Hi, we've got a new customer: a rental firm that hires mapping drones to surveyors, quarries and farms. They want one that takes off and lands straight up but flies the survey on a fixed wing, because their clients rarely have a strip and want more ground per flight than a multicopter gives. Different people rig it every week and nobody is gentle with it, so whatever gets knocked has to come off and be replaced at the depot. They'd take about 120 a year.

It carries up to 1.5 kg of camera, looking straight down. Their cameras are 70 × 70 × 45 mm, with four M3 threads on a 58 mm square and a lens 50 mm across that reaches 39 mm below. I want 75 minutes at about 70 km/h with the full load, and take-off and landing in a 10 m/s wind. Size it for 4 g in flight and a 3 g landing. Loaded, it stays under 14 kg and 2.8 m across. Packed, no piece is over 1.5 m, and one person rigs it in 15 minutes with hex keys. The depots charge twelve-cell, 44.4 V lithium packs, so it runs on those, and a fully loaded hover has to stay within 2,500 W or the packs die young. Dry weather only, but up to 40 °C in full sun and dust.

Build cost without the camera should be under €9,000, with at most €25,000 of tooling. We have a normal drone and light-aircraft workshop (composites, machining, woodwork, sheet work, plastics, printing, assembly) and the usual outside suppliers for castings, mouldings, electronics and finishing.

---

## What the full load asks for

I allow 11.0 kg for the aircraft and 1.5 kg for the payload: 12.5 kg, or 123 N.

- **Cruise.** 70 km/h is 19.4 m/s. A 0.58 m² wing then works at a lift coefficient of 0.92. If it stalls at 1.3, that happens near 59 km/h. Gusts and turns can use up that margin, so the autopilot starts the lift rotors below 64 km/h. It also keeps turns to 30° of bank, in which the wing would stall near 63 km/h. The starting speed has to be confirmed by flight tests.
- **Pull-up.** 4 g puts 245 N on each half of the wing.
- **Landing.** 3 g is 368 N. I let one skid take it all, 184 N per strut.

## Rising and cruising with nothing that tilts

| Layout | At 12.5 kg | Verdict |
|---|---|---|
| Tail-sitter | A 10 m/s wind pushes the upright wing with about 43 N, a third of the weight | Topples on landing |
| Tilting front rotors | Saves about 0.46 kg of cruise drive, but each tilt joint carries 50 N at full thrust | Wears in rental use |
| Four fixed lift rotors and a pusher | Carries stopped rotors in cruise | Chosen |

The rotors stand on an 822 mm square, on two booms under the wing.

Rotor size follows from the 2,500 W limit. At 30.7 N, an 18 inch propeller needs 268 W ideally. With 57 % rotor and 84 % motor efficiency, four take 2,240 W. With 20 W of electronics that makes 2,260 W, and 2,360 W in the thinner air at 40 °C. At the same efficiencies, 16.2 inch propellers would take 2,510 W with the electronics and about 2,600 W at 40 °C, and 13 inch ones about 3,100 W.

The pusher is 14 inch to make room for them. Seen from above, its disc clears theirs by under 5 mm, but they turn 69 mm above its axis, so the discs pass 17 mm apart. A 15 inch pusher would pass within 5 mm. The smaller one costs about 1 % more cruise power.

| Axis | Needs | Drive gives, rated / peak |
|---|---|---|
| Lift rotor | 470 W at 4,700 rpm: 0.96 N m | 1.0 / 1.6 N m, direct |
| Pusher | 10 N of drag at 6,500 rpm: about 0.4 N m | 0.6 / 1.2 N m, direct |
| Aileron | 0.3 × 383 Pa × 0.021 m² × 0.039 m = 0.09 N m | 0.3 / 0.8 N m |
| Ruddervator | 0.4 × 383 Pa × 0.0165 m² × 0.042 m = 0.11 N m | 0.3 / 0.8 N m |

The motors turn in their own ball bearings. The two servo rows are for 90 km/h, where the air presses with 383 Pa. Servo arm and horn are both 18 mm long, so servo torque equals hinge torque. Four lift motors at 50 N give 200 N, 1.6 times the weight. Each then needs 1.56 N m, which takes 33 A of its 40 A peak.

## Two packs

Cruise takes about 355 W: 10.2 N × 19.4 m/s at 59 % drive efficiency, plus 20 W of electronics. Two minutes of hover take 75 Wh. One 8 Ah pack, 355 Wh, lasts about 35 minutes after that with a fifth held back. Two in parallel give 83 minutes. Each has its own 80 A fuse, so either pack's branch can carry the 51 A of hover alone.

## A wing that parts at the pod

A one-piece wing breaks the 1.5 m packing limit. A centre section with two outer panels would pack smaller, but it needs a pod joint as well as two wing joints. I split the wing at the pod instead: two panels, each about 1,155 mm long with its plug, slide onto two carbon tubes.

At 4 g, 219 N acts about 490 mm outside the joint, or 107 N m. The 22 × 19 mm main tube has a section modulus of 464 mm³, so it sees 230 MPa. A 16 × 14 tube would see about 645 MPa, too much for a roll-wrapped tube. Outside the boom, 130 N, net of the wing's own weight, at 350 mm loads two 10 × 1 mm carbon caps about 29 mm apart to 160 MPa.

## Booms and tail

Each boom is a pair of 2 mm aluminium keels inside a light shell. They hold motor plates, controllers and plug between them, and both booms use the same pieces. Two M5 bolts 150 mm apart hold a boom to the wing. Half the tail's load, 33 N, acts 685 mm behind the rear bolt. That gives about 70 MPa where the saddle's slot cuts the keels.

The tail is an inverted V. It ties the booms together and needs two moving surfaces, where two fins and a tailplane need three. Threaded collars couple it to the tail tubes.

## Skins within the tooling budget

Every aircraft has 16 large shells.

| Way | Result |
|---|---|
| Injection moulding | Moulds over a metre long exceed €25,000 |
| Glass sandwich | Lightest, but at 2 hours a shell it takes 32 hours per aircraft |
| Formed ASA sheet on ribs | Heavier, with minutes per shell on simple patterns |

I take the formed sheet and pay in mass. Thin sheet buckles, so foam webs keep the wing's flat panels to about 40 mm, except beyond the ailerons, where only ribs and spar support them.

| Pieces | Material | Process and what it asks |
|---|---|---|
| Pod, wing, boom and tail shells, hatches | ASA, 0.7 to 1.2 mm | Vacuum-formed, routed; open at the parting, 3° draft on pod and booms |
| Frames, ribs, decks, spar webs | Birch plywood, 3 and 6 mm | Laser-cut; flat, with tabs and slots; the firewall's bevel and slots are routed |
| Wing webs, seam battens | Rigid foam | Laser-cut |
| Keels, motor plates | 6061-T6, 2 and 3 mm | Laser-cut; plates tapped |
| Couplings, tube blocks | 6061-T6 | Turned; blocks also milled |
| Saddles, hardpoints | 6061-T6 | Sawn from bar, milled |
| Control surfaces, tail tops, wing sticks, gear brackets, skid tees | PA12 | Powder-printed; hollow or curved without tools |
| Tail root fairings, servo mounts, scoop doubler | ASA | Filament-printed |
| Tail sticks | Spruce | Sawn; straight |
| Pushrods | Stainless steel | Bent wire |
| Hinges | Self-adhesive cloth | Cut; peels off for renewal |

Motors, controllers, servos, propellers, packs, avionics and carbon tubes are bought.

## Skids against pusher clearance

Four 20 × 18 mm struts carry two skids. At 184 N, the longer rear struts bend to about 33 MPa at their sockets. A pusher blade pointing straight down clears the ground by only 24 mm. The controller therefore parks it level, and the skids run back to touch first up to about 22° nose-up. So close together, they could let the aircraft tip in a side wind with its rotors turning. They must stand wider: how wide has to be worked out for a drifting touchdown in a 10 m/s wind, and the longer struts checked at 3 g.

## Camera, air and leads

The camera plate rides on four gel dampers of 4 N/mm. That is about 28 Hz with a 0.5 kg camera and 16 Hz with 1.5 kg, well below the rotors' 78 Hz. The lens ends 7 mm inside the belly. The plate is 72 mm deep and lifts out between wing sleeves 83 mm apart.

A belly scoop feeds air to the cruise controller and radio, and a vent behind lets it out. The scoop hangs where it gets knocked, and bonded on it couldn't be changed. Four screws therefore hold it to a printed doubler inside the belly, which also ties the two shells round the inlet. The lift controllers sit under their motor plates, over openings in the booms. Power and signals cross each wing root and boom seat through blind-mate plugs. Tail leads run inside the tubes.

## Building and looking after it

1. Slot frames and decks together, close the pod shells over them, then screw on scoop and pitot tube.
2. Fit landing gear and avionics.
3. Build each wing on its lower skin, pull the leads and close it, then add aileron and servo.
4. Build each boom between its keels, then close its shells.
5. Build each tail half on its tube spar and close its skins, then add ruddervator and servo.
6. Join wings, booms and tail to the pod, then fit propellers and packs.

In the field, the wings plug on and lock with two thumb screws under the rear hatch. Four bolts hold the booms and two collars the tail. Packs change under the front hatch, which has two screws. Booms, wings, tail, landing gear and scoop each come off for replacement. So does the pitot tube, which a set screw holds in the holder bonded to the nose. Its sleeve is cut off, its hoses are pulled off the airspeed sensor under the front hatch, and they come out with it; the new tube gets a new sleeve. A knock bends the tube before the holder, whose section modulus is over twice as large.

## Check against the brief

| Target | Verdict |
|---|---|
| 1.5 kg camera on its 58 mm square | Fit met: plate, 52 mm lens hole and 60 mm port suit it; the gel dampers' strength at 4 g, 15 N each, to be tested |
| 75 min at 70 km/h, full load | To be tested; 83 min estimated |
| 10 m/s wind | Missed on the ground: skids 190 mm apart could let it tip, and their spacing has to be worked out; flight in that wind to be tested |
| 4 g in flight | To be tested; the keels' 70 MPa is about a quarter of 6061-T6's 276 MPa yield, but the strengths of the carbon tubes and caps must first be had from their makers |
| 3 g landing | To be tested |
| Under 14 kg | To be weighed; 12.5 kg with the 11.0 kg I allow for the aircraft |
| Under 2.8 m across | Met, 2.5 m |
| No packed piece over 1.5 m | Met; 1,301 mm for a boom with its front blade pointing forward |
| Rigged in 15 min with hex keys | To be tested |
| 44.4 V packs | Met; two twelve-cell packs in parallel |
| Hover within 2,500 W | To be tested; 2,260 W estimated with the electronics, and 2,360 W in the thinner air at 40 °C; that is only 6 % inside the limit on assumed efficiencies, so power and motor torque must be measured in hover and at full thrust |
| 40 °C, sun and dust | To be tested; the scoop, vents and camera port are open, so dust gets in: the scoop and vents need filter mesh and the port a window, and the cooling must be tested with the mesh on |
| Knocked parts replaceable | Met for wings, booms, tail, landing gear, propellers, pitot tube and air scoop; open for the pod, whose shells are bonded to its frames: the rental firm must be asked whether changing the whole pod will do |
| €9,000 and €25,000 | Not costed; formed skins, laser-cut frames and shared boom pieces serve them, but both sums have to be worked out for 120 a year before release |

I accept one weak spot: formed skins heavier than sandwich. A pusher close to the ground and a full-load cruise only a fifth above the stall stay open. If the pusher doesn't park level every time, it needs longer struts; if the lift rotors don't catch the stall, the wing needs more area. Nor do I accept skids only 190 mm apart.

Release waits for the flight tests of the rotors' start near the stall and of the pusher's parking, for the measured hover power, and for the build and tooling costs.

Open points, which the model that follows doesn't have yet:

- Skid spacing: this holds up release too.
- Filter mesh on the scoop and vents and a window in the camera port: so do these.

design.py (build123d, millimetres) builds the pieces and their assembly, and ends with product, the parts list, where each made piece names the folder of its shop programs. Its other words: bodies: what moves as one, the first standing still; joins: how the copies of a body hold; joints: a tree, each at 0 in the pose drawn; loops: pins that close a linkage; cables: drawn only; order: each copy with the way it comes from, and how far; show: about six seconds of the product at work; carries: the load of its use; yearly: how many are made in a year; spec: the ratings, loads, sizes and flows of such a product; drives: what moves each axis; tools: tool points with their payload; balances: it walks, flies, swims or balances. Part 1 of 4:

FILE: design.py
"""VTOL survey drone: pod, two wing panels, two booms with four lift rotors, a pusher and an inverted-V tail."""
import math
from bisect import bisect
from functools import cache
from itertools import accumulate

from build123d import *

# x runs along the left wing, the nose points to -y, and y = 0 lies midway between the lift rotors.

# ---- General
PLY, THICK_PLY = 3, 6
BOND = 0.15  # glue line between a shell and what it is bonded to
SEAM = 0.08  # each rim stands back this far from its parting
SLOT_PLAY = 0.15
SKIRT = 6  # a pattern runs on this far below its parting
DRAFT = math.tan(math.radians(3))  # each shell leans away from its parting, so that it leaves its pattern
M3_CLEAR, M4_CLEAR, M5_CLEAR, M4_WASHER = 3.4, 4.5, 5.5, 0.8
PIN, PIN_HOLE = 3, 3.1  # cross pins, bonded in

POD_WALL = 1.2
POD = [  # y, half width, belly, crown, widest line, fullness below and above it
    (-552, 9, 175, 193, 184, 2, 2), (-535, 21, 162, 212, 187, 2, 2), (-505, 37, 146, 236, 191, 2.1, 2.1),
    (-460, 54, 133, 260, 196, 2.3, 2.2), (-390, 72, 123, 282, 202, 2.6, 2.4), (-290, 84, 121, 295, 205, 2.8, 2.7),
    (-180, 90, 121, 300, 205, 2.8, 3.3), (-80, 90, 121, 301, 205, 2.8, 4.6), (10, 90, 121, 297, 205, 2.8, 4.8),
    (100, 90, 121, 284, 205, 2.8, 4), (220, 71, 139, 260, 203, 2.5, 2.9), (300, 49, 156, 244, 202, 2.2, 2.3),
    (358, 29, 173, 231, 202, 2, 2)]
NOSE_Y, TAIL_END_Y = POD[0][0], POD[-1][0]
PITOT_Z, PUSHER_Z, BELLY_Z = POD[0][4], POD[-1][4], POD[7][2]
HATCH_GAP = 0.5
FRONT_HATCH = [(0, -469), (24, -464), (43, -446), (57, -414), (68, -360), (74, -290), (75, -220), (72, -139)]
REAR_HATCH = [(0, 238), (25, 237), (46, 229), (59, 196), (70, 130), (73, 50), (73, -20), (70, -85)]
FRONT_HATCH_CORNER, REAR_HATCH_CORNER = 22, 10
FRONT_HATCH_SCREWS = [(0, -460), (0, -157)]
REAR_HATCH_SCREWS = [(side * x, y) for side in (1, -1) for x, y in ((62, -73), (40, 222))]
LEDGE_WALL, LEDGE_GAP, FRONT_LEDGE, REAR_LEDGE = 1.3, 0.2, 3, 5  # a ledge reaches so far to each side of its hatch's edge
LUG, LUG_WALL, LUG_LAP = 18, 4.3, 12  # the front hatch's lugs reach so far under the shell
SCOOP_FROM, SCOOP_TO, SCOOP, SCOOP_WALL, SCOOP_FLANGE = 112, 178, (50, 14), 1.2, 7  # under the belly: takes the cooling air in
SCOOP_SCREWS, SCOOP_DOUBLER = [(29, 117), (29, 171)], 4.5  # on the left; thickness
INLET_Y, INLET = 141, (44, 40)
VENT_Y, VENT = 313, (48, 50)  # in the belly: lets the cooling air out, and a key in to the cruise motor's screws
GNSS_Y, GNSS_SIZE, GNSS_LEAD = -112, 35, (9, -101)
WHIP_Y, WHIP_Z, WHIP_LENGTH, WHIP_WAY = 218, 197, 150, (-67, 17, -40)
PITOT_D, PITOT_REACH, HOLDER_D, PITOT_SCREW_Z = 8, 127, 12, 4

# ---- Inside the pod; each frame is placed by its front face, each deck by its underside
NOSE_FORMER_Y, BATTERY_FRAME_Y, TRAY_FORMER_Y, MAIN_FRAME_Y, REAR_FRAME_Y, TAIL_FRAME_Y = -523, -381, -190, -108, 97, 232
SIDE_X, FLOOR_Z, TRAY_Z, DECK_Z, SHELF_Z, SHELF_Y = 66, 150, 154, 180, 212, 44
TAB = 16
SIDE_TABS_Z, FLOOR_TABS_Y, SHELF_TABS_Y, DECK_TAB_X = (168, 232), (-44, 16), (54, 84), 30
LONGERON_X, LONGERON, LONGERON_TAB = 19, 16, 10
BATTEN = (12, 6)  # rigid foam behind the shells' seam, which laps each half by 6
BATTENS = {"nose": (-520, -483, 1), "front": (-520, -158, -1), "middle": (-105, -46, -1), "bay": (18, 97, -1), "rear": (235, 286, -1), "tail": (245, 352, 1)}  # from, to, crown or belly
PACK, PACK_GAP, PACK_PAD = (58, 185, 86), 2, (110, 20, 10)  # the pads at both ends give, so that packs up to 195 long go in
PACK_X = (PACK[0] + PACK_GAP) / 2
PACK_Y = BATTERY_FRAME_Y + PLY + PACK_PAD[2] + PACK[1] / 2
PACK_TOP = TRAY_Z + PLY + PACK[2]
STOP_Y = PACK_Y + PACK[1] / 2 + PACK_PAD[2]
STRAPS_Y, STRAP_WIDTH, STRAP_THICK, STRAP_SLOT = (-318, -206), 20, 1.5, 6  # the slots take packs up to 62 wide
FUSE_Y, FUSE = -252, (18, 56, 20)
BOARD, BOARD_Z, STANDOFF = (124, 108, 2), 224, 6  # upright before the main frame, with its parts toward the packs
BOARD_HOLES = [(0, 46), *((side * x, y) for x, y in ((44, 46), (56, -12), (24, -48)) for side in (1, -1))]  # one lies within 25 of every socket
XT90_PITCH, XT90_HOLE, XT90, XT60_PITCH, XT60_HOLE, XT60 = 10.9, 5.2, (22, 11, 18, 14), 7.2, 4.5, (15.5, 8.1, 16, 8)  # width, depth, socket's and plug's height
BATTERY_SOCKETS_AT = [(22, 42), (-22, 42)]  # plus lies toward the middle
MOTOR_OUTLETS = {"left wing": (52, 2), "right wing": (-52, 2), "cruise": (52, -26)}  # plus lies on top
OUTLETS_X, OUTLET_Y = {"left servos": 36, "autopilot": 12, "camera": -5, "radio": -14, "right servos": -36}, -48
CAMERA_Y, CAMERA_PORT, CAMERA, LENS_D, CAMERA_HOLES = -14, 60, (70, 70, 45), 50, 58  # it lifts out between the sleeves, through the rear hatch
DAMPER, PILOT_DAMPER = (12, 12), (8, 10)
PAYLOAD_DAMPERS, DECK_DAMPERS = (88, 56), (88, 36)
AUTOPILOT_Y, AUTOPILOT, AUTOPILOT_HOLES, AIRSPEED = 69, (70, 46, 20), (56, 36), (22, 18, 9)
COMPASS, COMPASS_Z = (18, 14, 6), 203  # in the nose, far from the power leads
UNIT_LENGTH, UNIT_EARS, EAR = 56, 66, 2
RECEIVER_Y, RECEIVER, RADIO = 122, (30, 14), (30, 16)  # width, height
UNIT_Y, CONTROLLER_X, RADIO_X = 190, 16, -19  # cruise controller and radio hang through their deck, with their fins in the scoop's air
CHANNEL_X, CHANNEL_Z = 80, 212  # the leads' way between side frame and shell
KEEL_RUN, LOW_RUN, UNIT_RUN, PILOT_RUN = 141, 165.5, 196, 237  # heights at which the leads run
PHASE_SLOT = 19.5  # so far above the motor's axis its leads pass the firewall, and so far below its sensor's

# ---- Landing gear
GEAR_Y = {"front": -133, "rear": 207}
GEAR_RISE, DOUBLER_Z = {"front": 0, "rear": 13}, {"front": 132, "rear": 149}  # the belly rises toward the tail
STRUT_TOP, STRUT_RAKE, STRUT_SOCKET, STRUT_SEAT, GEAR_TUBE = Vector(24, -1, 113), 9, 45, 12.3, 20
SKID_X, SKID_Z, SKID_FROM = 95, 15, -195
SKID_TO = 370  # the rear feet guard the pusher up to 22 degrees nose-up, even with a blade straight down
GEAR_SCREWS, BRACKET_Z = (14, 34), 116

# ---- Wing, drawn about its chord plane
SPAN, ROOT_X, WING_Z = 2500, 102, 258
UPPER_WALL, LOWER_WALL, WING_EDGE = 0.7, 0.9, 0.8
ROOT_TRAIL_Y, TIP_TRAIL_Y = 121, 150
LEAD = [(60, -183), (250, -161), (400, -142), (550, -122), (700, -100), (850, -73), (970, -47), (1070, -18), (1140, 8),
        (1190, 36), (1220, 61), (1238, 87), (1247, 110), (SPAN / 2, 124)]  # x, y of the leading edge
FOIL_AT = (0, 0.4, 1.25, 2.5, 5, 10, 20, 30, 40, 50, 60, 70, 80, 90, 100)  # per cent of the chord
WING_UPPER = (0, 1.2, 2.2, 3.2, 4.7, 6.7, 8.8, 9.5, 9.3, 8.5, 7.1, 5.4, 3.6, 1.8, 0)
WING_LOWER = (0, 0.9, 1.5, 2, 2.5, 2.9, 3, 2.8, 2.4, 2, 1.6, 1.2, 0.8, 0.4, 0)
AILERON_IN, AILERON_OUT, AILERON_CHORD_IN, AILERON_CHORD_OUT = 552, 1090, 48, 30
HINGE_GAP, END_GAP = 0.75, 1
UPPER_SLOPE, LOWER_SLOPE = WING_UPPER[-2] / 10, WING_LOWER[-2] / 10

# ---- Inside the wing
MAIN_JOINER, REAR_JOINER = (-66, 9, 22), (36, 5.5, 12)  # y, z, diameter; each slides in a sleeve 2 larger
JOINER_FLOAT = 2  # end play between the two outer boom ribs
ROOT_RIB, ROOT_GAP = 6, 0.05
HARDPOINT, TENON = 16, {"front": 9, "rear": 6}  # square block between the two boom ribs, and the height of its tenons in them
RIBS_X = {"root": ROOT_X + ROOT_GAP, "inner": 250, "aileron inner": AILERON_IN - 1.5 - PLY, "mid": 830, "outer": 970, "aileron outer": AILERON_OUT + 1.5, "tip": 1175}
SPAR, SPAR_CAP, SPAR_TAB = ("root", -47, "tip", 58), (10, 1), 12  # from a rib at y to a rib at y: a plywood web between two carbon caps
SPAR_HOLES = 28  # pitch of the holes that lighten it
WEB = 3
WEBS = {"root nose": ("root", -125, "inner boom", -112), "root front": ("root", -82, "inner boom", -82), "sleeve": ("inner", -51, "inner boom", -51),
        "root middle": ("root", -13, "inner boom", -11), "root rear": ("root", 24, "inner boom", 24), "root aft": ("root", 54, "inner boom", 54),
        "trailing": ("root", 84, "aileron inner", 84), "nose": ("outer boom", -98, "outer", -27), "front": ("outer boom", -58, "aileron outer", 17),
        "rear": ("outer boom", 15, "inner servo", 26), "aft": ("outer boom", 52, "inner servo", 60), "tip": ("outer servo", 50, "aileron outer", 81)}
STICK, STICKS_X = 4, (ROOT_X + ROOT_GAP + ROOT_RIB, 661, 1236)  # it fills the nose so deep, behind the skins' seam, in two lengths
HARDPOINT_Z = {"front": (-7, 14, 20), "rear": (-2, 5, 11)}  # foot, bolt's seat, top
PILOT_PLAY = {"front": 0.1, "rear": 0.5}  # the front one locates the boom
LOCK_AT, LOCK_LENGTH, LOCK_SPACER = (-24, 9), 40, 25  # the spacer brings the thumb screw's head out under the rear hatch
PLUG_Y, ROOT_PLUG_Z, BOOM_PLUG_Z = 4, 7, -5.4
PLUG, PLUG_NOSE, PLUG_POLES = (15.8, 30, 18), (10, 24, 6.5), 18  # in every plug and socket, on both sides, plus lies ahead and minus behind
SIDE_ENTRY, SIDE_ENTRY_Z = (8, 26, 10), 12  # the boom socket's leads leave sideways, through the inner boom rib
TAPE, TAPE_WIDTH, TAPE_LIFT = 0.3, 20, 0.2  # hinge tape on the outside; its middle lies so far above the skin
AILERON_SERVO_X = 694

# ---- Servo and linkage. x runs along the output shaft from the arm's middle, z out through the cover
SERVO, SERVO_OFFSET, SERVO_FACE = (35, 30, 10), 9, -4.5  # 10 mm wing servo
SERVO_EARS, EAR_THICK = (-22, 39), 1.6
MOUNT_FROM, MOUNT_TO, MOUNT_WIDTH, COVER_AT, COVER_THICK = -44, 10, 50, 7, 0.8
MOUNT_BACK, MOUNT_TENON, MOUNT_TENONS_Y = -6, 8, (-19, 19)
COVER_SCREWS = [(x, y) for x in (-38, 4) for y in (-20.4, 20.4)]
ARM, ARM_THICK, ROD_LENGTH, ROD_D, ROD_BEND = 18, 2.5, 58, 2.5, 3
ROD_X, ROD_LEG = ARM_THICK / 2 + 0.15 + ROD_BEND, 6

# ---- Booms, drawn about their axis
BOOM_X, BOOM_Z, ROTOR_Y = 411, 230, 411
BOOM_WALL = 0.8
BOOM = [  # y, half width, depth, height, fullness above
    (-483, 5, 4, 4, 2), (-478, 12, 9, 8, 2), (-468, 20, 13, 12, 2.2), (-448, 29, 17, 16, 2.5), (-411, 35, 19, 20, 3),
    (-360, 30, 19, 21, 2.8), (-280, 21, 19, 20, 2.8), (-220, 21, 19, 20, 2.8), (-185, 22, 19, 23, 3), (-158, 24, 19, 27, 3.6),
    (-146, 24, 19, 25, 4), (-134, 24, 19, 21, 4), (-115, 24, 19, 18.5, 4), (-80, 24, 19, 18, 4), (-30, 24, 19, 19.5, 4),
    (50, 24, 19, 22.5, 4), (120, 24, 19, 25.5, 4), (140, 24, 19, 26.5, 3.6), (175, 22, 19, 22, 3), (220, 21, 19, 20, 2.8),
    (280, 21, 19, 20, 2.8), (360, 30, 19, 21, 2.8), (411, 35, 19, 20, 3), (448, 28, 18, 18, 2.6), (485, 17, 16, 16, 2.2),
    (525, 13.7, 13.7, 13.7, 2), (553, 13.7, 13.7, 13.7, 2)]
MOTOR_WELL = 62
BOOM_BOLTS = (-93, 57)

# ---- Inside a boom
KEEL, KEEL_X, KEEL_DEPTH, KEEL_FRONT_Y = 2, 14, 13, -424
NOTCH, NOTCH_CORNER, NOTCH_DEPTH = 54, 5, 15.5  # each motor stands in a notch; under the rear one the keels are deeper, since the tail hangs on them
KEEL_WINDOWS = {(30, 16): (-339, -275, -226, -194, -146, -119, -61, -27), (26, 12): (32, 92, 124, 186, 218, 277, 339)}  # length and height: y
FORMERS_Y = (-250, -170, 155, 250)
BLOCK_D, BLOCK_LENGTH, BLOCK_LIP, BLOCK_FLATS, BLOCK_PINS = 30, 43, 2, 33, (9, 25)  # measured from its front end
BOOM_BATTEN, BOOM_BATTEN_TO = (7.5, 8), 464  # rigid foam behind the shells' seam: width, height
MOTOR_PLATE_Z, MOTOR_PLATE, MOTOR_PLATE_D, MOTOR_PLATE_LENGTH, MOTOR_PLATE_TABS = 3, 3, 46, 118, (42, 102)
MOTOR_CIRCLE, PROP_SCREWS = 25, 12  # 4 x M3 and 2 x M3, as on motors of the 50 class
ESC_FROM_MOTOR, ESC = 75, (24, 56, 14)
SADDLE, SADDLE_BOSS, SADDLE_D, SADDLE_PILOT = (2 * (KEEL_X + KEEL), 16, 8), 18, 13, 9
PLUG_PLATE_Z = 5

# ---- Rotors: radius, chord, offset toward the leading edge, twist, thickness
LIFT_BLADE = [(9, 18, 0, 0, 5), (22, 18, 0, 5, 4.4), (36, 27, -3, 13, 3.8), (58, 40, -7, 16, 3.4), (85, 39, -6, 14, 3), (120, 33, -4, 11, 2.5),
              (170, 26, -2, 8, 2.1), (215, 18, 0, 6, 1.6), (228.6, 13, 0, 6, 1)]
PUSHER_BLADE = [(10, 22, 0, 10, 14), (24, 22, 0, 28, 12), (45, 28, -1, 36, 8), (80, 35, -2, 27, 5.5), (120, 31, -1, 19, 4), (155, 23, 0, 15, 3),
                (177.8, 16, 0, 13, 1.8)]
LIFT_MOTOR_D, LIFT_MOTOR_H, LIFT_RING, LIFT_HUB = 56, 32, 23, 6
CRUISE_MOTOR_D, CRUISE_MOTOR_H, CRUISE_CIRCLE, PUSHER_HUB = 50, 59, 30, 16  # 4 x M4 on a 30 circle, M8 shaft
ROTORS = {"front left": (1, -1, 111), "rear left": (1, 1, 150), "front right": (-1, -1, 37), "rear right": (-1, 1, 88)}  # side, end, blade's angle
PUSHER_ANGLE = 16
PUSHER_WASHER = (24, 8.4, 2)  # ISO 7093 for M8: it spreads the nut's pull over the beech hub

# ---- Tail coupling, drawn along z from its mating face
TAIL_TUBE, TAIL_TUBE_FROM, COUPLING_Y = 25, 443, 661
SOCKET_LENGTH, SOCKET_D, SOCKET_SEAT, COUPLING_THREAD, COUPLING_PILOT, TAIL_PLUG_D = 35, 28, 21, 30, 20, 14  # thread M30 x 1
SOCKET_SPIGOT, SPIGOT_D, SPIGOT_BORE, SPIGOT_PIN = 40, 22.8, 21, 20  # it reaches so far into the tail tube, and is pinned
TAIL_TUBE_LENGTH = COUPLING_Y - SOCKET_LENGTH - TAIL_TUBE_FROM
THREAD_LENGTH, FLANGE_D, FLANGE, STUB_LENGTH, STUB_SPIGOT = 12, 28.4, 3, 29, 30
COLLAR_D, SET_SCREW_Z, SET_SCREW = 34, 17, 5
RING_Z, GROOVE_D, GROOVE = 4.5, 23.3, 1.6  # an O-ring 23 x 1.2 under the collar's lip keeps it from shaking loose

# ---- Tail. A panel is drawn with x up its span from the boom's axis, and z toward its inner face
TAIL_LEAD_Y, TAIL_CHORD, TAIL_TOP_X, TAIL_Z = 698, 174, 100, 547
TAIL_WALL, TAIL_EDGE = 0.85, 0.7
TAIL_FOIL = (0, 1, 1.7, 2.4, 3.3, 4.3, 5.3, 5.5, 5.3, 4.8, 4, 3, 2, 1, 0)
TAIL_ANGLE = math.degrees(math.atan2(TAIL_Z - BOOM_Z, BOOM_X - TAIL_TOP_X))
TAIL_LENGTH = math.hypot(TAIL_Z - BOOM_Z, BOOM_X - TAIL_TOP_X)
SKIN_FROM, SKIN_TO = 16, TAIL_LENGTH - 6
RUDDER_MARGIN, RUDDER_CHORD = 14, 42
TAIL_TRAIL_Y = TAIL_LEAD_Y + TAIL_CHORD
RUDDER_HINGE_Y = TAIL_TRAIL_Y - RUDDER_CHORD
FAIRING_D, FAIRING_END_Y = 26, 917
TOP_SCREWS_Y, TOP_SEAT_Z = (715, 806), 6.6
TOP_SEAM_X = 10  # the halves part beside the screws
RUDDER_SERVO_X = 128
TAIL_SPAR_Y, TAIL_SPAR_D, TAIL_SPAR_FROM, TAIL_RIB_X, SPIGOT, TONGUE = 722, 10, 12, 290, 12, (39, 14, 4)
TAIL_STICK = 3  # the leading-edge stick reaches back to this point of the aerofoil
TAIL_SLOPE = TAIL_FOIL[-2] / 10

# ================================================================ Lofted bodies
def between(rows, at):
    """The row at a place between the given ones, on curves that never overshoot them."""
    k = min(max(bisect([r[0] for r in rows], at) - 1, 0), len(rows) - 2)
    step = rows[k + 1][0] - rows[k][0]
    t, values = (at - rows[k][0]) / step, []
    for i in range(1, len(rows[0])):
        rates = [(b[i] - a[i]) / (b[0] - a[0]) for a, b in zip(rows, rows[1:])]
        pairs = (rates[max(k - 1, 0)], rates[k]), (rates[k], rates[min(k + 1, len(rates) - 1)])
        p, q = (2 * a * b / (a + b) if a * b > 0 else 0 for a, b in pairs)
        if not 0 <= t <= 1:
            values.append(rows[k][i] + rates[k] * step * t)
            continue
        values.append((1 + 2 * t) * (1 - t) ** 2 * rows[k][i] + t * t * (3 - 2 * t) * rows[k + 1][i] + step * t * (1 - t) * ((1 - t) * p - t * q))
    return values


def stations(rows, longest):
    """The rows' places, with more between them where they lie far apart."""
    places = [rows[0][0]]
    for a, b in zip(rows, rows[1:]):
        count = math.ceil((b[0] - a[0]) / longest)
        places += [a[0] + (b[0] - a[0]) * (i + 1) / count for i in range(count)]
    return places


def inset_by(rows, at, wall):
    """How far each size of a row moves in for that wall: further where the outline slopes."""
    return [wall * math.hypot(1, (b - a) / 2) for a, b in zip(between(rows, at - 1), between(rows, at + 1))]


def quarter(depth, half, fullness, start, count=9):
    """Evenly spaced points (height, across) on a quarter section with draft, from the height start up to its crown."""
    fine = [(start, half - DRAFT * start)] if start < 0 else []
    for k in range(201):
        turn = k * math.pi / 400
        height = depth * math.sin(turn) ** (2 / fullness)
        fine.append((height, (half - DRAFT * height) * (math.cos(turn) ** (2 / fullness) if k < 200 else 0)))
    run = [0, *accumulate(math.dist(a, b) for a, b in zip(fine, fine[1:]))]
    points = []
    for k in range(count):
        i = bisect(run, s := run[-1] * k / count) - 1
        points.append(tuple(a + (b - a) * (s - run[i]) / (run[i + 1] - run[i]) for a, b in zip(fine[i], fine[i + 1])))
    return [*points, fine[-1]]


def arch(points):
    """A closed section: a smooth curve through the points, and its chord."""
    curve = Edge.make_spline([Vector(p) for p in points], parameters=list(range(len(points))))
    return Wire([curve, Edge.make_line(points[-1], points[0])])


def pod_points(y, wall, start=-SKIRT):
    """(x, z) round the left side of the pod, from the belly to the crown."""
    half, belly, crown, mid, below, above = between(POD, y)
    in_half, in_belly, in_crown = inset_by(POD, y, wall)[:3]
    lower = quarter(half - in_half, mid - belly - in_belly, below, start)
    upper = quarter(half - in_half, crown - mid - in_crown, above, start)
    return [(x, mid - v) for x, v in lower] + [(x, mid + v) for x, v in upper[-2::-1]]


def pod_height(x, y, wall=0.0, up=True):
    """Height of the pod's crown or belly at a place in plan."""
    half, belly, crown, mid, below, above = between(POD, y)
    in_half, in_belly, in_crown = inset_by(POD, y, wall)[:3]
    rise, fullness = (crown - mid - in_crown, above) if up else (mid - belly - in_belly, below)
    height = (rise - DRAFT * abs(x)) * (1 - (abs(x) / (half - in_half)) ** fullness) ** (1 / fullness)
    return mid + height if up else mid - height


@cache
def pod_side(wall):
    """The pod's left side, so far inside its skin. It runs on past nose and firewall."""
    places = [NOSE_Y - 3, *stations(POD, 31)[1:-1], TAIL_END_Y + 8]
    return Solid.make_loft([arch([(x, y, z) for x, z in pod_points(y, wall)]) for y in places])


@cache
def pod_crown(wall, first, last):
    """The top of the pod from side to side, from which the hatches and their ledges are cut."""
    sections, count = [], round((last - first) / 22)
    for y in (first + (last - first) * k / count for k in range(count + 1)):
        side = pod_points(y, wall, 0)[9:]
        sections.append(arch([(x, y, z) for x, z in side[:-1]] + [(-x, y, z) for x, z in side[::-1]]))
    return Solid.make_loft(sections)


def trail_y(x):
    return ROOT_TRAIL_Y + (TIP_TRAIL_Y - ROOT_TRAIL_Y) * (x - ROOT_X) / (SPAN / 2 - ROOT_X)


def foil(heights, lead, trail, edge, wall=0.0, lean=1.0):
    """(y, z) along one side of an aerofoil, so far inside its skin. Behind, it is a straight wedge."""
    chord, points = trail - lead, []
    for k, (at, height) in enumerate(zip(FOIL_AT, heights)):
        a, b = max(k - 1, 0), min(k + 1, len(FOIL_AT) - 1)
        slope = math.atan2(heights[b] - heights[a], FOIL_AT[b] - FOIL_AT[a]) if k else math.pi / 2
        points.append((lead + chord * at / 100 + wall * lean * math.sin(slope), chord * height / 100 + edge * min(at / 30, 1) - wall * math.cos(slope)))
    return points


def foil_curve(points, first=0):
    """The curve through an aerofoil's points in space; first is 1 where a point of the skirt leads them."""
    steps = [-3] * first + [at + 3 * min(at, 10) ** 0.5 for at in FOIL_AT] + [116] * first
    return Edge.make_spline([Vector(p) for p in points], parameters=steps)


def skin_section(points, x, drop):
    """One side of an aerofoil as a closed section that runs on below the nose and behind the trailing edge."""
    (nose, _), (y0, z0), (y1, z1) = points[0], points[-2], points[-1]
    chord = y1 - nose
    past = chord * 0.065
    line = [(x, nose - 0.001 * chord, -0.012 * chord), *((x, y, z) for y, z in points), (x, y1 + past, z1 + past * (z1 - z0) / (y1 - y0))]
    foot = [(x, line[-1][1] + 1, -drop), (x, line[0][1] - 0.3, -drop)]
    return Wire([foil_curve(line, 1), *(Edge.make_line(a, b) for a, b in zip([line[-1], *foot], [*foot, line[0]]))])


def lead_y(x):
    return between(LEAD, x)[0]


def sweep_at(x):
    return math.atan2(lead_y(x) - lead_y(x - 1), 1)


@cache
def wing_side(heights, wall):
    """The upper or lower side of the left wing, standing up from its chord plane."""
    sections = []
    for x in stations(LEAD, 100):
        points = foil(heights, lead_y(x), trail_y(x), WING_EDGE, wall, math.cos(sweep_at(x)))
        sections.append(skin_section(points, x - wall * math.sin(sweep_at(x)), SKIRT + 1 + wall))
    return Solid.make_loft(sections)


def shoulder_section(x, wall):
    """The wing's root fairing on the pod; it swells toward the pod, most below."""
    swell = (ROOT_X - x) / 50
    lead, trail = lead_y(ROOT_X) - 8 * swell, ROOT_TRAIL_Y - 2 + 10 * swell
    upper = foil(tuple(h * (1 + 0.06 * swell) for h in WING_UPPER), lead, trail, 2.2 + 1.5 * swell, wall)
    lower = foil(tuple(h * (1 + 0.8 * swell) for h in WING_LOWER), lead, trail, 2.8 + 6 * swell, wall)
    line = [Vector(x, y, WING_Z - z) for y, z in lower[:0:-1]] + [Vector(x, y, WING_Z + z) for y, z in upper]
    steps = [at + 3 * min(at, 10) ** 0.5 for at in FOIL_AT]
    heel = (line[0] + line[-1]) / 2 + Vector(0, 0.4 * (line[-1].Z - line[0].Z), 0)
    return Wire([Edge.make_spline(line, parameters=[-s for s in steps[:0:-1]] + steps), Edge.make_three_point_arc(line[-1], heel, line[0])])


@cache
def shoulder(wall):
    """Its edge toward the wing is bevelled."""
    bevel = 1.2 if wall else 2
    sections = (55, wall), (ROOT_X - wall - bevel, wall), (ROOT_X - wall, wall + bevel * 0.55)
    return Solid.make_loft([shoulder_section(*s) for s in sections], ruled=True)


def boom_points(y, wall, up, start=-SKIRT):
    """(x, height) across the upper or lower half of a boom."""
    half, depth, height, above = between(BOOM, y)
    in_half, in_depth, in_height, _ = inset_by(BOOM, y, wall)
    side = quarter(height - in_height, half - in_half, above, start, 7) if up else quarter(depth - in_depth, half - in_half, min(above, 2.8), start, 7)
    return [(x, z) for z, x in side] + [(-x, z) for z, x in side[-2::-1]]


@cache
def boom_half(wall, up):
    """Half a boom, standing up from its parting. It runs on past the open end."""
    places = [BOOM[0][0] + wall, *stations(BOOM, 30)[1:], BOOM[-1][0] + 12]
    return Solid.make_loft([arch([(x, y, z) for x, z in boom_points(y, wall, up, -SKIRT - wall)]) for y in places])


@cache
def tail_side(wall, first, last):
    """One side of a tail panel, standing up from its chord plane."""
    section = skin_section(foil(TAIL_FOIL, TAIL_LEAD_Y, TAIL_TRAIL_Y, TAIL_EDGE, wall), first, SKIRT + 1 + wall)
    return Solid.extrude(Face(section), (last - first, 0, 0))


def hatch_outline(half, corner, grow=0.0):
    """A hatch in plan: round at its far end, square with two rounded corners toward the antenna."""
    with BuildSketch() as outline:
        with BuildLine():
            Spline(*half[::-1], *((-x, y) for x, y in half[1:]))
            Line(half[-1], (-half[-1][0], half[-1][1]))
        make_face()
        fillet(outline.vertices(), corner)
        if grow:
            offset(amount=grow)
    return outline.sketch


def hinge_y(x):
    """The aileron's hinge line in plan."""
    share = (x - AILERON_IN) / (AILERON_OUT - AILERON_IN)
    return trail_y(x) - AILERON_CHORD_IN - (AILERON_CHORD_OUT - AILERON_CHORD_IN) * share


def skin_frame(body, start, way):
    """A frame on a body's skin where a line from start meets it, with z pointing out."""
    point, normal = min(body.find_intersection_points(Axis(start, way)), key=lambda hit: (hit[0] - Vector(start)).length)
    return Plane(point, z_dir=normal).location


# ================================================================ Places
def other_side(place, flip="Z", about=0.0):
    """The place on the right for a piece that is symmetric across its own axis flip, at that coordinate."""
    plane = Plane(place)
    axes = {"X": plane.x_dir, "Y": plane.y_dir, "Z": plane.z_dir}
    origin = plane.origin + axes[flip] * 2 * about
    axes[flip] = -axes[flip]
    origin, x_dir, z_dir = (Vector(-v.X, v.Y, v.Z) for v in (origin, axes["X"], axes["Z"]))
    return Plane(origin, x_dir=x_dir, z_dir=z_dir).location


def both(*places, flip="Z", about=0.0):
    """The places on the left, then those on the right."""
    return [*places, *(other_side(place, flip, about) for place in places)]


def grid(pitch):
    return [(i * pitch[0] / 2, j * pitch[1] / 2) for i in (-1, 1) for j in (-1, 1)]


def across(y, thick=PLY):
    """A plate that stands across the aircraft from y back: its x is x, its y is up."""
    return Plane.XZ.offset(-y - thick).location


def along(x):
    """A plate that stands along the aircraft from x outward: its x is y, its y is up."""
    return Plane.YZ.offset(x).location


class Linkage:
    """A control surface's hinge, its servo and the pushrod between them, which make a parallelogram."""

    def __init__(self, first, last, horn_x, outward, slope, depth):
        self.first, self.last, self.axis = first, last, (last - first).normalized()
        self.hinge = first + (last - first) * ((horn_x - first.X) / (last.X - first.X))
        outward = (outward - self.axis * outward.dot(self.axis)).normalized()
        forward = outward.cross(self.axis) * -math.copysign(1, outward.cross(self.axis).Y)
        sunk = depth - COVER_AT
        shaft = self.hinge + outward * sunk + forward * math.sqrt(ROD_LENGTH ** 2 - sunk ** 2)
        self.servo = Plane(shaft, x_dir=self.axis, z_dir=outward).location
        self.mount = self.servo * Pos(Y=-SERVO_OFFSET)
        self.horn = Plane(self.hinge, x_dir=-forward, z_dir=(-forward).cross(outward))
        self.rod = Plane(shaft + outward * ARM, x_dir=self.axis, z_dir=self.axis.cross(self.hinge - shaft)).location
        self.aft = Vector(0, 1, slope).normalized()
        self.tape = Plane((first + last) / 2, x_dir=self.axis, z_dir=self.axis.cross(self.aft)).location * Pos(Z=-TAPE / 2)


def aileron_hinge(x):
    return Vector(x, hinge_y(x), WING_EDGE + UPPER_SLOPE * (trail_y(x) - hinge_y(x)) + TAPE_LIFT)


def aileron_depth(x):
    """From the hinge down to the wing's lower surface."""
    return aileron_hinge(x).Z + WING_EDGE + LOWER_SLOPE * (trail_y(x) - hinge_y(x))


def strut_run(end):
    """From the top of a left strut to the skid's axis."""
    out, down = SKID_X - STRUT_TOP.X, STRUT_TOP.Z + GEAR_RISE[end] - SKID_Z
    return Vector(out, math.hypot(out, down) * math.tan(math.radians(STRUT_RAKE)), -down)


def strut_place(end):
    return Plane(STRUT_TOP + Vector(0, GEAR_Y[end], GEAR_RISE[end]), x_dir=Vector(0, 1, 0).cross(strut_run(end)), z_dir=strut_run(end)).location


def strut_length(end):
    return int(strut_run(end).length - STRUT_SEAT)


def tee_place(end):
    run = strut_run(end)
    return Pos(strut_place(end).position + run) * Rot(Y=math.degrees(math.atan2(-run.X, -run.Z)))


WING = Pos(Z=WING_Z)
BOOMS = [Pos(BOOM_X, 0, BOOM_Z), Pos(-BOOM_X, 0, BOOM_Z)]
PANEL = BOOMS[0] * Rot(Y=TAIL_ANGLE + 180)
AILERON = Linkage(aileron_hinge(AILERON_IN), aileron_hinge(AILERON_OUT), AILERON_SERVO_X, Vector(0, LOWER_SLOPE, -1), -UPPER_SLOPE, aileron_depth(AILERON_SERVO_X))
HINGE_SWEEP = math.degrees(math.atan2(AILERON.axis.Y, AILERON.axis.X))
RUDDER_FROM, RUDDER_TO = SKIN_FROM + RUDDER_MARGIN, SKIN_TO - RUDDER_MARGIN
RUDDER_HINGE_Z = -TAPE_LIFT - TAIL_EDGE - TAIL_SLOPE * RUDDER_CHORD
RUDDER = Linkage(Vector(RUDDER_FROM, RUDDER_HINGE_Y, RUDDER_HINGE_Z), Vector(RUDDER_TO, RUDDER_HINGE_Y, RUDDER_HINGE_Z), RUDDER_SERVO_X, Vector(0, 0, 1), TAIL_SLOPE,
                 TAIL_CHORD * max(TAIL_FOIL) / 100 + 0.4 - RUDDER_HINGE_Z)
SERVO_RIBS = (MOUNT_FROM - 0.1 - PLY, MOUNT_TO + 0.1)
SLEEVE_END_X = BOOM_X + HARDPOINT / 2
JOINER_LENGTH = 2 * SLEEVE_END_X - JOINER_FLOAT
BLOCK_Y = TAIL_TUBE_FROM - BLOCK_LIP
SADDLES_Z = [WING_Z + foot - BOOM_Z - SADDLE_BOSS for foot, _, _ in HARDPOINT_Z.values()]
UP, DOWN = (Align.CENTER, Align.CENTER, Align.MIN), (Align.CENTER, Align.CENTER, Align.MAX)
INSERT_M3, INSERT_M4, BLIND_M3, BLIND_M5 = (4, 4), (5, 6), (4.4, 3, 9), (6.5, 5.5, 17)  # diameter, length, flange


def slot(length, upright=False):
    """The slot for a plywood tab."""
    size = (length + SLOT_PLAY, PLY + SLOT_PLAY)
    return Face.make_rect(*(size[::-1] if upright else size))


# ================================================================ Pod: shells and hatches
@cache
def hatch_crown(front, wall):
    first, last = (FRONT_HATCH[0][1], FRONT_HATCH[-1][1]) if front else (REAR_HATCH[-1][1], REAR_HATCH[0][1])
    return pod_crown(wall, first - 20, last + 20)


def hatch_plan(front, grow=0.0):
    return hatch_outline(FRONT_HATCH, FRONT_HATCH_CORNER, grow) if front else hatch_outline(REAR_HATCH, REAR_HATCH_CORNER, grow)


@cache
def hatch_screws(front):
    return [skin_frame(hatch_crown(front, 0), (x, y, 400), (0, 0, -1)) for x, y in (FRONT_HATCH_SCREWS if front else REAR_HATCH_SCREWS)]


@cache
def whip_seat():
    """On the left side; the whip stands at its mirror image."""
    return skin_frame(pod_side(0), (200, WHIP_Y, WHIP_Z), (-1, 0, 0))


@cache
def scoop_seats():
    """The scoop's screws on the left side, square to the belly."""
    return [skin_frame(pod_side(0), (x, y, 60), (0, 0, 1)) for x, y in SCOOP_SCREWS]


def root_holes(play):
    """What passes through a wing's root, seen from the side about the chord plane."""
    with BuildSketch() as holes:
        for y, z, d in (MAIN_JOINER, REAR_JOINER):
            with Locations((y, z)):
                Circle((d + 2 + play) / 2)
        with Locations((PLUG_Y, ROOT_PLUG_Z)):
            Rectangle(PLUG[1] + play, PLUG[0] + play)
    return holes.sketch


def shoulder_holes():
    with BuildSketch() as holes:
        add(root_holes(0.6))
        with Locations((PLUG_Y, ROOT_PLUG_Z)):
            RectangleRounded(PLUG[1] + 1.6, PLUG[0] + 1.6, 1.6)
        with Locations(LOCK_AT):
            Circle(3.5)
    return holes.sketch


def gear_holes():
    return [(GEAR_SCREWS[0] / 2, y + side * GEAR_SCREWS[1] / 2) for y in GEAR_Y.values() for side in (-1, 1)]


def belly_opening(y, size):
    with BuildSketch() as opening:
        with Locations((0, y)):
            RectangleRounded(*size, 9)
    return opening.sketch


@cache
def pod_shell():
    with BuildPart() as shell:
        add(pod_side(0))
        add(shoulder(0))
        split(bisect_by=Plane.YZ.offset(SEAM))
        split(bisect_by=Plane.XZ.offset(-NOSE_Y), keep=Keep.BOTTOM)
        split(bisect_by=Plane.XZ.offset(-TAIL_END_Y))
        add(pod_side(POD_WALL), mode=Mode.SUBTRACT)
        add(shoulder(POD_WALL), mode=Mode.SUBTRACT)
        with BuildSketch(Plane.XY.offset(SHELF_Z)):
            add([hatch_plan(True), hatch_plan(False)])
        extrude(amount=100, mode=Mode.SUBTRACT)
        with BuildSketch(Plane.YZ.offset(ROOT_X - 4)):
            with Locations((0, WING_Z)):
                add(shoulder_holes())
        extrude(amount=6, mode=Mode.SUBTRACT)
        with BuildSketch(Plane.XY.offset(BELLY_Z - 5)):
            with Locations((0, CAMERA_Y)):
                Circle(CAMERA_PORT / 2)
            with Locations(*gear_holes()):
                Circle(M4_CLEAR / 2)
            add([belly_opening(INLET_Y, INLET), belly_opening(VENT_Y, VENT)])
        extrude(amount=70, mode=Mode.SUBTRACT)
        with Locations(*scoop_seats()):
            Cylinder(1.2, 8, mode=Mode.SUBTRACT)
    return shell.part


def make_left_pod_shell():
    with BuildPart() as shell:
        add(pod_shell())
        with Locations((*GNSS_LEAD, 300)):
            Cylinder(2.5, 20, mode=Mode.SUBTRACT)
    return shell.part


def make_right_pod_shell():
    with BuildPart() as shell:
        add(pod_shell())
        with Locations(whip_seat()):
            Cylinder(3.25, 8, mode=Mode.SUBTRACT)  # SMA bulkhead socket, 1/4-36
    return mirror(shell.part, Plane.YZ)


def hatch(front):
    with BuildPart() as lid:
        add(hatch_crown(front, 0))
        with BuildSketch(Plane.XY.offset(SHELF_Z)):
            add(hatch_plan(front, -HATCH_GAP))
        extrude(amount=100, mode=Mode.INTERSECT)
        add(hatch_crown(front, POD_WALL), mode=Mode.SUBTRACT)
        with Locations(*hatch_screws(front)):
            Cylinder(M3_CLEAR / 2, 8, mode=Mode.SUBTRACT)
    return lid.part


def lugs(front, grow=0.0):
    """From each hatch screw of the left half to under the shell, in plan."""
    with BuildSketch() as plan:
        if front:
            for (_, y), end in zip(FRONT_HATCH_SCREWS, (FRONT_HATCH[0][1] - LUG_LAP + LUG / 2, FRONT_HATCH[-1][1] + LUG_LAP - LUG / 2)):
                with Locations((0, (y + end) / 2)):
                    SlotCenterToCenter(abs(end - y), LUG + 2 * grow, rotation=90)
        else:
            with Locations(*REAR_HATCH_SCREWS[:2]):
                Circle(LUG / 2 + grow)
    return plan.sketch


def ledge(front, screwed=True):
    """The flange under the left half of a hatch's edge, with a lug for each screw"""
    lap = FRONT_LEDGE if front else REAR_LEDGE
    with BuildPart() as room:
        add(hatch_crown(front, POD_WALL + LEDGE_GAP + LEDGE_WALL))
        if screwed:
            with BuildPart(mode=Mode.SUBTRACT):
                with BuildSketch(Plane.XY.offset(SHELF_Z + 5)):
                    add(lugs(front, 1.5))
                extrude(amount=100)
                add(hatch_crown(front, POD_WALL + LEDGE_GAP + LUG_WALL), mode=Mode.SUBTRACT)
    with BuildPart() as flange:
        with BuildSketch(Plane.XY.offset(SHELF_Z)):
            add(hatch_plan(front, lap))
            add(hatch_plan(front, -lap), mode=Mode.SUBTRACT)
            split(bisect_by=Plane.YZ.offset(BOND))
            if screwed:
                add(lugs(front))
            else:
                add(lugs(front, 0.25), mode=Mode.SUBTRACT)
        extrude(amount=100)
        add(hatch_crown(front, POD_WALL + LEDGE_GAP), mode=Mode.INTERSECT)
        add(room.part, mode=Mode.SUBTRACT)
        with BuildSketch(Plane.YZ):  # its lower edge is cut blunt where the pod's side is steep
            sill = [(y, pod_height(x + lap, y, POD_WALL) - LEDGE_WALL) for x, y in (FRONT_HATCH if front else REAR_HATCH)[2:-1]]
            Polygon(*sill, (sill[-1][0], SHELF_Z), (sill[0][0], SHELF_Z), align=None)
        extrude(amount=100, mode=Mode.SUBTRACT)
        if screwed:
            with Locations(*hatch_screws(front)[:2]):
                Cylinder(INSERT_M3[0] / 2, 16, mode=Mode.SUBTRACT)
    return flange.part


def make_front_hatch():
    return hatch(True)


def make_rear_hatch():
    return hatch(False)


def make_left_front_ledge():
    return ledge(True)


def make_right_front_ledge():
    return mirror(ledge(True, screwed=False), Plane.YZ)


def make_left_rear_ledge():
    return ledge(False)


def make_right_rear_ledge():
    return mirror(ledge(False), Plane.YZ)


def make_air_scoop():
    """A hood over the inlet, open to the front, on a flange that is screwed to the belly"""
    half, lip, top = SCOOP[0] / 2, BELLY_Z - SCOOP[1], BELLY_Z + 20
    ramp = [(SCOOP_FROM + SCOOP[1], lip), (SCOOP_TO + 6, top)]
    with BuildPart() as scoop:
        with BuildSketch(Plane.XY.offset(lip)):
            with Locations((0, (SCOOP_FROM + SCOOP_TO) / 2)):
                RectangleRounded(SCOOP[0] + 2 * SCOOP_FLANGE, SCOOP_TO - SCOOP_FROM, 2)
            split(bisect_by=Plane.YZ)
        extrude(amount=top - lip)
        add(pod_side(-BOND - SCOOP_WALL), mode=Mode.INTERSECT)
        with BuildSketch(Plane.YZ):
            Polygon((SCOOP_FROM, lip), *ramp, (SCOOP_FROM, top), align=None)
        extrude(amount=half)
        with BuildSketch(Plane.YZ):
            Polygon((SCOOP_FROM, lip + SCOOP_WALL), *((y - SCOOP_WALL / 2, z + SCOOP_WALL) for y, z in ramp), (SCOOP_FROM, top + SCOOP_WALL), align=None)
        extrude(amount=half - SCOOP_WALL, mode=Mode.SUBTRACT)
        with Locations(*scoop_seats()):
            Cylinder(1.2, 8, mode=Mode.SUBTRACT)
        add(pod_side(-BOND), mode=Mode.SUBTRACT)
        mirror(about=Plane.YZ)
    return scoop.part


def make_scoop_doubler():
    """Inside the belly, round the inlet. It ties the two shells there, and the scoop's screws bite in it"""
    belly = pod_side(POD_WALL + 0.1)
    with BuildPart() as doubler:
        with BuildSketch(Plane.XY.offset(BELLY_Z)):
            with Locations((0, (SCOOP_FROM + SCOOP_TO) / 2)):
                Rectangle(SCOOP[0] + 16, SCOOP_TO - SCOOP_FROM - 4)
            add(belly_opening(INLET_Y, (INLET[0] + 2, INLET[1] + 2)), mode=Mode.SUBTRACT)
            split(bisect_by=Plane.YZ)
        extrude(amount=25)
        add(belly, mode=Mode.INTERSECT)
        add(belly.moved(Pos(Z=SCOOP_DOUBLER)), mode=Mode.SUBTRACT)
        with Locations(*scoop_seats()):
            Cylinder(0.85, 20, mode=Mode.SUBTRACT)
        mirror(about=Plane.YZ)
    return doubler.part


def cut_at(body, plane):
    """A body's section, in the plane's own coordinates."""
    return plane.to_local_coords(body.intersect(Face.make_rect(1400, 1400, plane)).faces()[0])


@cache
def pod_profile():
    return cut_at(pod_side(POD_WALL + 0.05), Plane.YZ.offset(BATTEN[0] / 2))


def make_batten(name):
    """A length of the strip behind the pod's seam"""
    first, last, up = BATTENS[name]
    with BuildPart() as strip:
        with BuildSketch():
            with Locations(((first + last) / 2, PUSHER_Z)):
                Rectangle(last - first - 2 * BOND, 300)
            add(pod_profile(), mode=Mode.INTERSECT)
            with Locations((0, -up * BATTEN[1])):
                add(pod_profile(), mode=Mode.SUBTRACT)
        extrude(amount=BATTEN[0])
    return strip.part


# ================================================================ Pod: frames and decks
def pod_outline(y, wall=POD_WALL + 0.02):
    """The pod's section at y, so far inside its skin."""
    with BuildSketch() as outline:
        add(cut_at(pod_side(wall), Plane.XZ.offset(-y)))
        split(bisect_by=Plane.YZ)
        mirror(about=Plane.YZ)
    return outline.sketch


def open_frame(y, top, half_gap, sill):
    """A frame under a hatch: cut off at top, and open down to its sill."""
    with BuildSketch() as frame:
        add(pod_outline(y))
        with Locations((0, top + 50)):
            Rectangle(200, 100, mode=Mode.SUBTRACT)
        with Locations((0, sill + 50)):
            RectangleRounded(2 * half_gap, 100, 8, mode=Mode.SUBTRACT)
    return frame.sketch


def deck_slots(z):
    with BuildSketch() as slots:
        with Locations((-DECK_TAB_X, z + PLY / 2), (DECK_TAB_X, z + PLY / 2)):
            add(slot(TAB))
    return slots.sketch


def side_slots():
    """For the side frames' tabs, and for the leads that run outside them."""
    with BuildSketch() as slots:
        with Locations(*((side * (SIDE_X + PLY / 2), z) for side in (-1, 1) for z in SIDE_TABS_Z)):
            add(slot(TAB, upright=True))
        with Locations((-CHANNEL_X, CHANNEL_Z), (CHANNEL_X, CHANNEL_Z)):
            SlotOverall(46, 9, rotation=90)
    return slots.sketch


def keel_holes(y):
    """A notch for the front batten, and over it a slot for the airspeed sensor's lead."""
    with BuildSketch() as holes:
        with Locations((0, pod_height(BATTEN[0] / 2, y, POD_WALL, up=False))):
            Rectangle(BATTEN[0] + SLOT_PLAY, 2 * BATTEN[1] + 0.6)
        with Locations((0, KEEL_RUN)):
            SlotOverall(30, 8)
    return holes.sketch


def longeron_slots(routed=False):
    """The firewall is too thick for the laser to cut them, so there they have round ends."""
    with BuildSketch() as slots:
        with Locations((0, PUSHER_Z)), GridLocations(2 * LONGERON_X + PLY, 0, 2, 1):
            if routed:
                SlotCenterToCenter(LONGERON_TAB - 0.6, PLY + SLOT_PLAY, rotation=90)
            else:
                add(slot(LONGERON_TAB, upright=True))
    return slots.sketch


def make_nose_former():
    with BuildPart() as former:
        with BuildSketch():
            add(pod_outline(NOSE_FORMER_Y))
            with Locations((0, PITOT_Z)):
                Circle(HOLDER_D / 2 + 0.05, mode=Mode.SUBTRACT)
        extrude(amount=PLY)
    return former.part


def make_battery_frame():
    with BuildPart() as frame:
        with BuildSketch():
            add(open_frame(BATTERY_FRAME_Y, 222, 40, 205))
            add([deck_slots(TRAY_Z), keel_holes(BATTERY_FRAME_Y)], mode=Mode.SUBTRACT)
        extrude(amount=PLY)
    return frame.part


def make_tray_former():
    """It carries the tray under the packs' rear end."""
    with BuildPart() as former:
        with BuildSketch():
            add(pod_outline(TRAY_FORMER_Y))
            split(bisect_by=Plane.XZ.offset(-TRAY_Z))
            with Locations((0, TRAY_Z)):
                Rectangle(TAB, 2 * PLY)
            add(keel_holes(TRAY_FORMER_Y), mode=Mode.SUBTRACT)
        extrude(amount=PLY)
    return former.part


def make_main_frame():
    with BuildPart() as frame:
        with BuildSketch():
            add(pod_outline(MAIN_FRAME_Y))
            add([deck_slots(TRAY_Z), side_slots()], mode=Mode.SUBTRACT)
            with Locations((0, BOARD_Z)):
                RectangleRounded(92, 76, 14, mode=Mode.SUBTRACT)
                with Locations(*BOARD_HOLES):
                    Circle(BLIND_M3[0] / 2 + 0.03, mode=Mode.SUBTRACT)
            with Locations((0, LOW_RUN)):
                SlotOverall(88, 6, mode=Mode.SUBTRACT)
            with Locations((0, KEEL_RUN)):
                SlotOverall(30, 8, mode=Mode.SUBTRACT)
        extrude(amount=PLY)
    return frame.part


def make_rear_frame():
    with BuildPart() as frame:
        with BuildSketch():
            add(open_frame(REAR_FRAME_Y + PLY, 248, 58, SHELF_Z + 8))
            add([deck_slots(DECK_Z), side_slots()], mode=Mode.SUBTRACT)
            with Locations((0, UNIT_RUN + 1)):
                SlotOverall(108, 18, mode=Mode.SUBTRACT)
            with Locations((0, 155)):
                RectangleRounded(100, 36, 16, mode=Mode.SUBTRACT)
        extrude(amount=PLY)
    return frame.part


def make_tail_frame():
    with BuildPart() as frame:
        with BuildSketch():
            add(open_frame(TAIL_FRAME_Y + PLY, 228, 46, 216))
            add([deck_slots(DECK_Z), longeron_slots()], mode=Mode.SUBTRACT)
            with Locations((0, UNIT_RUN + 3)):
                SlotOverall(26, 16, mode=Mode.SUBTRACT)
            with Locations((0, 165)):
                SlotOverall(68, 20, mode=Mode.SUBTRACT)  # the cooling air
        extrude(amount=PLY)
    return frame.part


def make_longeron():
    """Two of them set the firewall square to the tail frame, and take the pusher's thrust to it."""
    front, back = TAIL_FRAME_Y + PLY, TAIL_END_Y - THICK_PLY
    with BuildPart() as longeron:
        with BuildSketch():
            with Locations((front, PUSHER_Z)):
                Rectangle(back - front, LONGERON, align=(Align.MIN, Align.CENTER))
            with Locations((TAIL_FRAME_Y, PUSHER_Z)):
                Rectangle(TAIL_END_Y - TAIL_FRAME_Y - 0.5, LONGERON_TAB, align=(Align.MIN, Align.CENTER))
        extrude(amount=PLY)
    return longeron.part


def firewall_holes():
    with BuildSketch() as holes:
        with Locations((0, PUSHER_Z)):
            Circle(6)
            with PolarLocations(CRUISE_CIRCLE / 2, 4, 45):
                Circle(M4_CLEAR / 2)
            with GridLocations(0, 2 * PHASE_SLOT, 1, 2):
                SlotOverall(15, 6)  # the motor's leads
    return holes.sketch


def firewall_outline(depth):
    """So far ahead of its rear face."""
    return pod_outline(TAIL_END_Y - depth, POD_WALL + 0.1)


def make_firewall():
    """Its edge is bevelled to the tail cone, and is bonded over its whole thickness."""
    with BuildPart() as wall:
        for depth in (0, THICK_PLY):
            with BuildSketch(Plane.XY.offset(depth)):
                add(firewall_outline(depth))
        loft()
        with BuildSketch():
            add([firewall_holes(), longeron_slots(routed=True)])
        extrude(amount=THICK_PLY, mode=Mode.SUBTRACT)
    return wall.part


def make_side_frame():
    """It hangs the decks from the two wing sleeves."""
    front, rear, foot = MAIN_FRAME_Y + PLY, REAR_FRAME_Y, FLOOR_Z - 5
    with BuildPart() as frame:
        with BuildSketch():
            Polygon((front, foot), (rear, foot), (rear, 244), (48, 274), (24, 274), (24, 215), (-47, 215), (-47, 282), (-84, 282), (front, 262), align=None)
            with Locations(*((y, z) for y in (front, rear) for z in SIDE_TABS_Z)):
                Rectangle(2 * PLY, TAB)
            for y, z, d in (MAIN_JOINER, REAR_JOINER):
                with Locations((y, WING_Z + z)):
                    Circle((d + 2.1) / 2, mode=Mode.SUBTRACT)
            with Locations(*((y, FLOOR_Z + PLY / 2) for y in FLOOR_TABS_Y), *((y, SHELF_Z + PLY / 2) for y in SHELF_TABS_Y)):
                add(slot(TAB), mode=Mode.SUBTRACT)
            with Locations((-51, 183), (43, 183)):
                RectangleRounded(80, 38, 12, mode=Mode.SUBTRACT)
            with Locations((-76, 229)):
                RectangleRounded(34, 32, 12, mode=Mode.SUBTRACT)
        extrude(amount=PLY)
    return frame.part


def make_battery_tray():
    front = BATTERY_FRAME_Y + PLY
    edge = [(59, front), (67.5, -332), (70, -290), (70, STOP_Y), (50, MAIN_FRAME_Y)]
    with BuildPart() as tray:
        with BuildSketch():
            Polygon(*edge, *((-x, y) for x, y in edge[::-1]), align=None)
            with Locations(*((side * DECK_TAB_X, y) for side in (-1, 1) for y in (front, MAIN_FRAME_Y))):
                Rectangle(TAB, 2 * PLY)
            with Locations(*((side * DECK_TAB_X, STOP_Y + PLY / 2) for side in (-1, 1)), (0, TRAY_FORMER_Y + PLY / 2)):
                add(slot(TAB), mode=Mode.SUBTRACT)
            with Locations(*((side * (PACK_X + (PACK[0] + STRAP_SLOT - 1) / 2), y) for side in (-1, 1) for y in STRAPS_Y)):
                Rectangle(STRAP_SLOT, STRAP_WIDTH + 2, mode=Mode.SUBTRACT)
            with Locations((0, PACK_Y - 8)), GridLocations(2 * PACK_X - 4, 56, 2, 3):
                RectangleRounded(38, 40, 8, mode=Mode.SUBTRACT)
            with Locations((0, (STOP_Y + MAIN_FRAME_Y) / 2 + 2)):
                RectangleRounded(72, 40, 10, mode=Mode.SUBTRACT)
        extrude(amount=PLY)
    return tray.part


def make_battery_stop():
    with BuildPart() as stop:
        with BuildSketch():
            Trapezoid(120, 12, 60, align=(Align.CENTER, Align.MIN))
            with Locations((-DECK_TAB_X, 0), (DECK_TAB_X, 0)):
                Rectangle(TAB, 2 * PLY)
        extrude(amount=PLY)
    return stop.part


def make_pack_spacer():
    """Foam between the two packs, which lets them swell."""
    with BuildPart() as spacer:
        with BuildSketch():
            RectangleRounded(PACK[1] - 10, PACK[2] - 12, 5)
        extrude(amount=PACK_GAP)
    return spacer.part

def make_pack_pad():
    with BuildPart() as pad:
        with BuildSketch():
            RectangleRounded(*PACK_PAD[:2], 3)
        extrude(amount=PACK_PAD[2])
    return pad.part


def make_payload_floor():
    with BuildPart() as floor:
        with BuildSketch():
            with Locations(*((0, y) for y in FLOOR_TABS_Y)):
                Rectangle(2 * (SIDE_X + PLY), TAB)
            with Locations((0, CAMERA_Y)):
                Rectangle(2 * SIDE_X, 92)
                Circle(CAMERA_PORT / 2, mode=Mode.SUBTRACT)
                with Locations(*grid(PAYLOAD_DAMPERS)):
                    Circle(BLIND_M3[0] / 2 + 0.03, mode=Mode.SUBTRACT)
        extrude(amount=PLY)
    return floor.part


def make_shelf():
    """It carries the autopilot, behind the camera's way out."""
    with BuildPart() as shelf:
        with BuildSketch():
            with Locations((0, SHELF_Y)):
                Rectangle(2 * SIDE_X, REAR_FRAME_Y - SHELF_Y, align=(Align.CENTER, Align.MIN))
            with Locations(*((0, y) for y in SHELF_TABS_Y)):
                Rectangle(2 * (SIDE_X + PLY), TAB)
            with Locations((0, AUTOPILOT_Y)):
                SlotOverall(68, 26, mode=Mode.SUBTRACT)
                with Locations(*grid(DECK_DAMPERS)):
                    Circle(BLIND_M3[0] / 2 + 0.03, mode=Mode.SUBTRACT)
        extrude(amount=PLY)
    return shelf.part


def unit_screws():
    ends = (-UNIT_EARS / 2, UNIT_EARS / 2)
    return [(x, RECEIVER_Y) for x in ends] + [(x, UNIT_Y + y) for x in (CONTROLLER_X, RADIO_X) for y in ends]


def make_radio_deck():
    front = REAR_FRAME_Y + PLY
    with BuildPart() as deck:
        with BuildSketch():
            with Locations((0, front)):
                Rectangle(88, TAIL_FRAME_Y - front, align=(Align.CENTER, Align.MIN))
            with Locations(*((side * DECK_TAB_X, y) for side in (-1, 1) for y in (front, TAIL_FRAME_Y))):
                Rectangle(TAB, 2 * PLY)
            with Locations(*unit_screws()):
                Circle(BLIND_M3[0] / 2 + 0.03, mode=Mode.SUBTRACT)
            for x, width in ((CONTROLLER_X, ESC[0]), (RADIO_X, RADIO[0])):
                with Locations((x, UNIT_Y)):
                    RectangleRounded(width + 0.8, UNIT_LENGTH + 0.8, 2, mode=Mode.SUBTRACT)
            with Locations((0, RECEIVER_Y)):
                SlotOverall(44, 18, mode=Mode.SUBTRACT)
        extrude(amount=PLY)
    return deck.part


def make_shoulder_rib():
    end = Plane((ROOT_X - POD_WALL, 0, WING_Z), x_dir=(0, 1, 0), z_dir=(1, 0, 0))
    with BuildPart() as rib:
        with BuildSketch():
            add(end.to_local_coords(Face(shoulder_section(ROOT_X - POD_WALL, POD_WALL + 0.8))))
            split(bisect_by=Plane.YZ.offset(90), keep=Keep.BOTTOM)
            add(root_holes(0.1), mode=Mode.SUBTRACT)
            with Locations(LOCK_AT):
                Circle(M5_CLEAR / 2, mode=Mode.SUBTRACT)
        extrude(amount=PLY)
    return rib.part


def make_payload_plate():
    with BuildPart() as plate:
        with BuildSketch():
            RectangleRounded(100, 72, 6)
            Circle(LENS_D / 2 + 1, mode=Mode.SUBTRACT)
            with Locations(*grid(PAYLOAD_DAMPERS), *grid((CAMERA_HOLES, CAMERA_HOLES))):
                Circle(M3_CLEAR / 2, mode=Mode.SUBTRACT)
        extrude(amount=2)
    return plate.part


def make_autopilot_deck():
    with BuildPart() as deck:
        with BuildSketch():
            RectangleRounded(100, 48, 6)
            with Locations(*grid(DECK_DAMPERS), *grid(AUTOPILOT_HOLES)):
                Circle(M3_CLEAR / 2, mode=Mode.SUBTRACT)
            RectangleRounded(40, 26, 6, mode=Mode.SUBTRACT)
        extrude(amount=2)
    return deck.part


def make_power_board():
    with BuildPart() as board:
        with BuildSketch():
            RectangleRounded(*BOARD[:2], 3)
            with Locations(*BOARD_HOLES):
                Circle(1.6, mode=Mode.SUBTRACT)
            with Locations(*BATTERY_SOCKETS_AT), GridLocations(XT90_PITCH, 0, 2, 1):
                Circle(XT90_HOLE / 2, mode=Mode.SUBTRACT)
            with Locations(*MOTOR_OUTLETS.values()), GridLocations(0, XT60_PITCH, 1, 2):
                Circle(XT60_HOLE / 2, mode=Mode.SUBTRACT)
        extrude(amount=BOARD[2])
    return board.part


def make_antenna_pad():
    with BuildPart() as pad:
        with BuildSketch():
            RectangleRounded(GNSS_SIZE - 2, GNSS_SIZE - 2, 5)
            with Locations((GNSS_LEAD[0], GNSS_LEAD[1] - GNSS_Y)):
                Circle(2.5, mode=Mode.SUBTRACT)
        extrude(amount=2)
    return pad.part
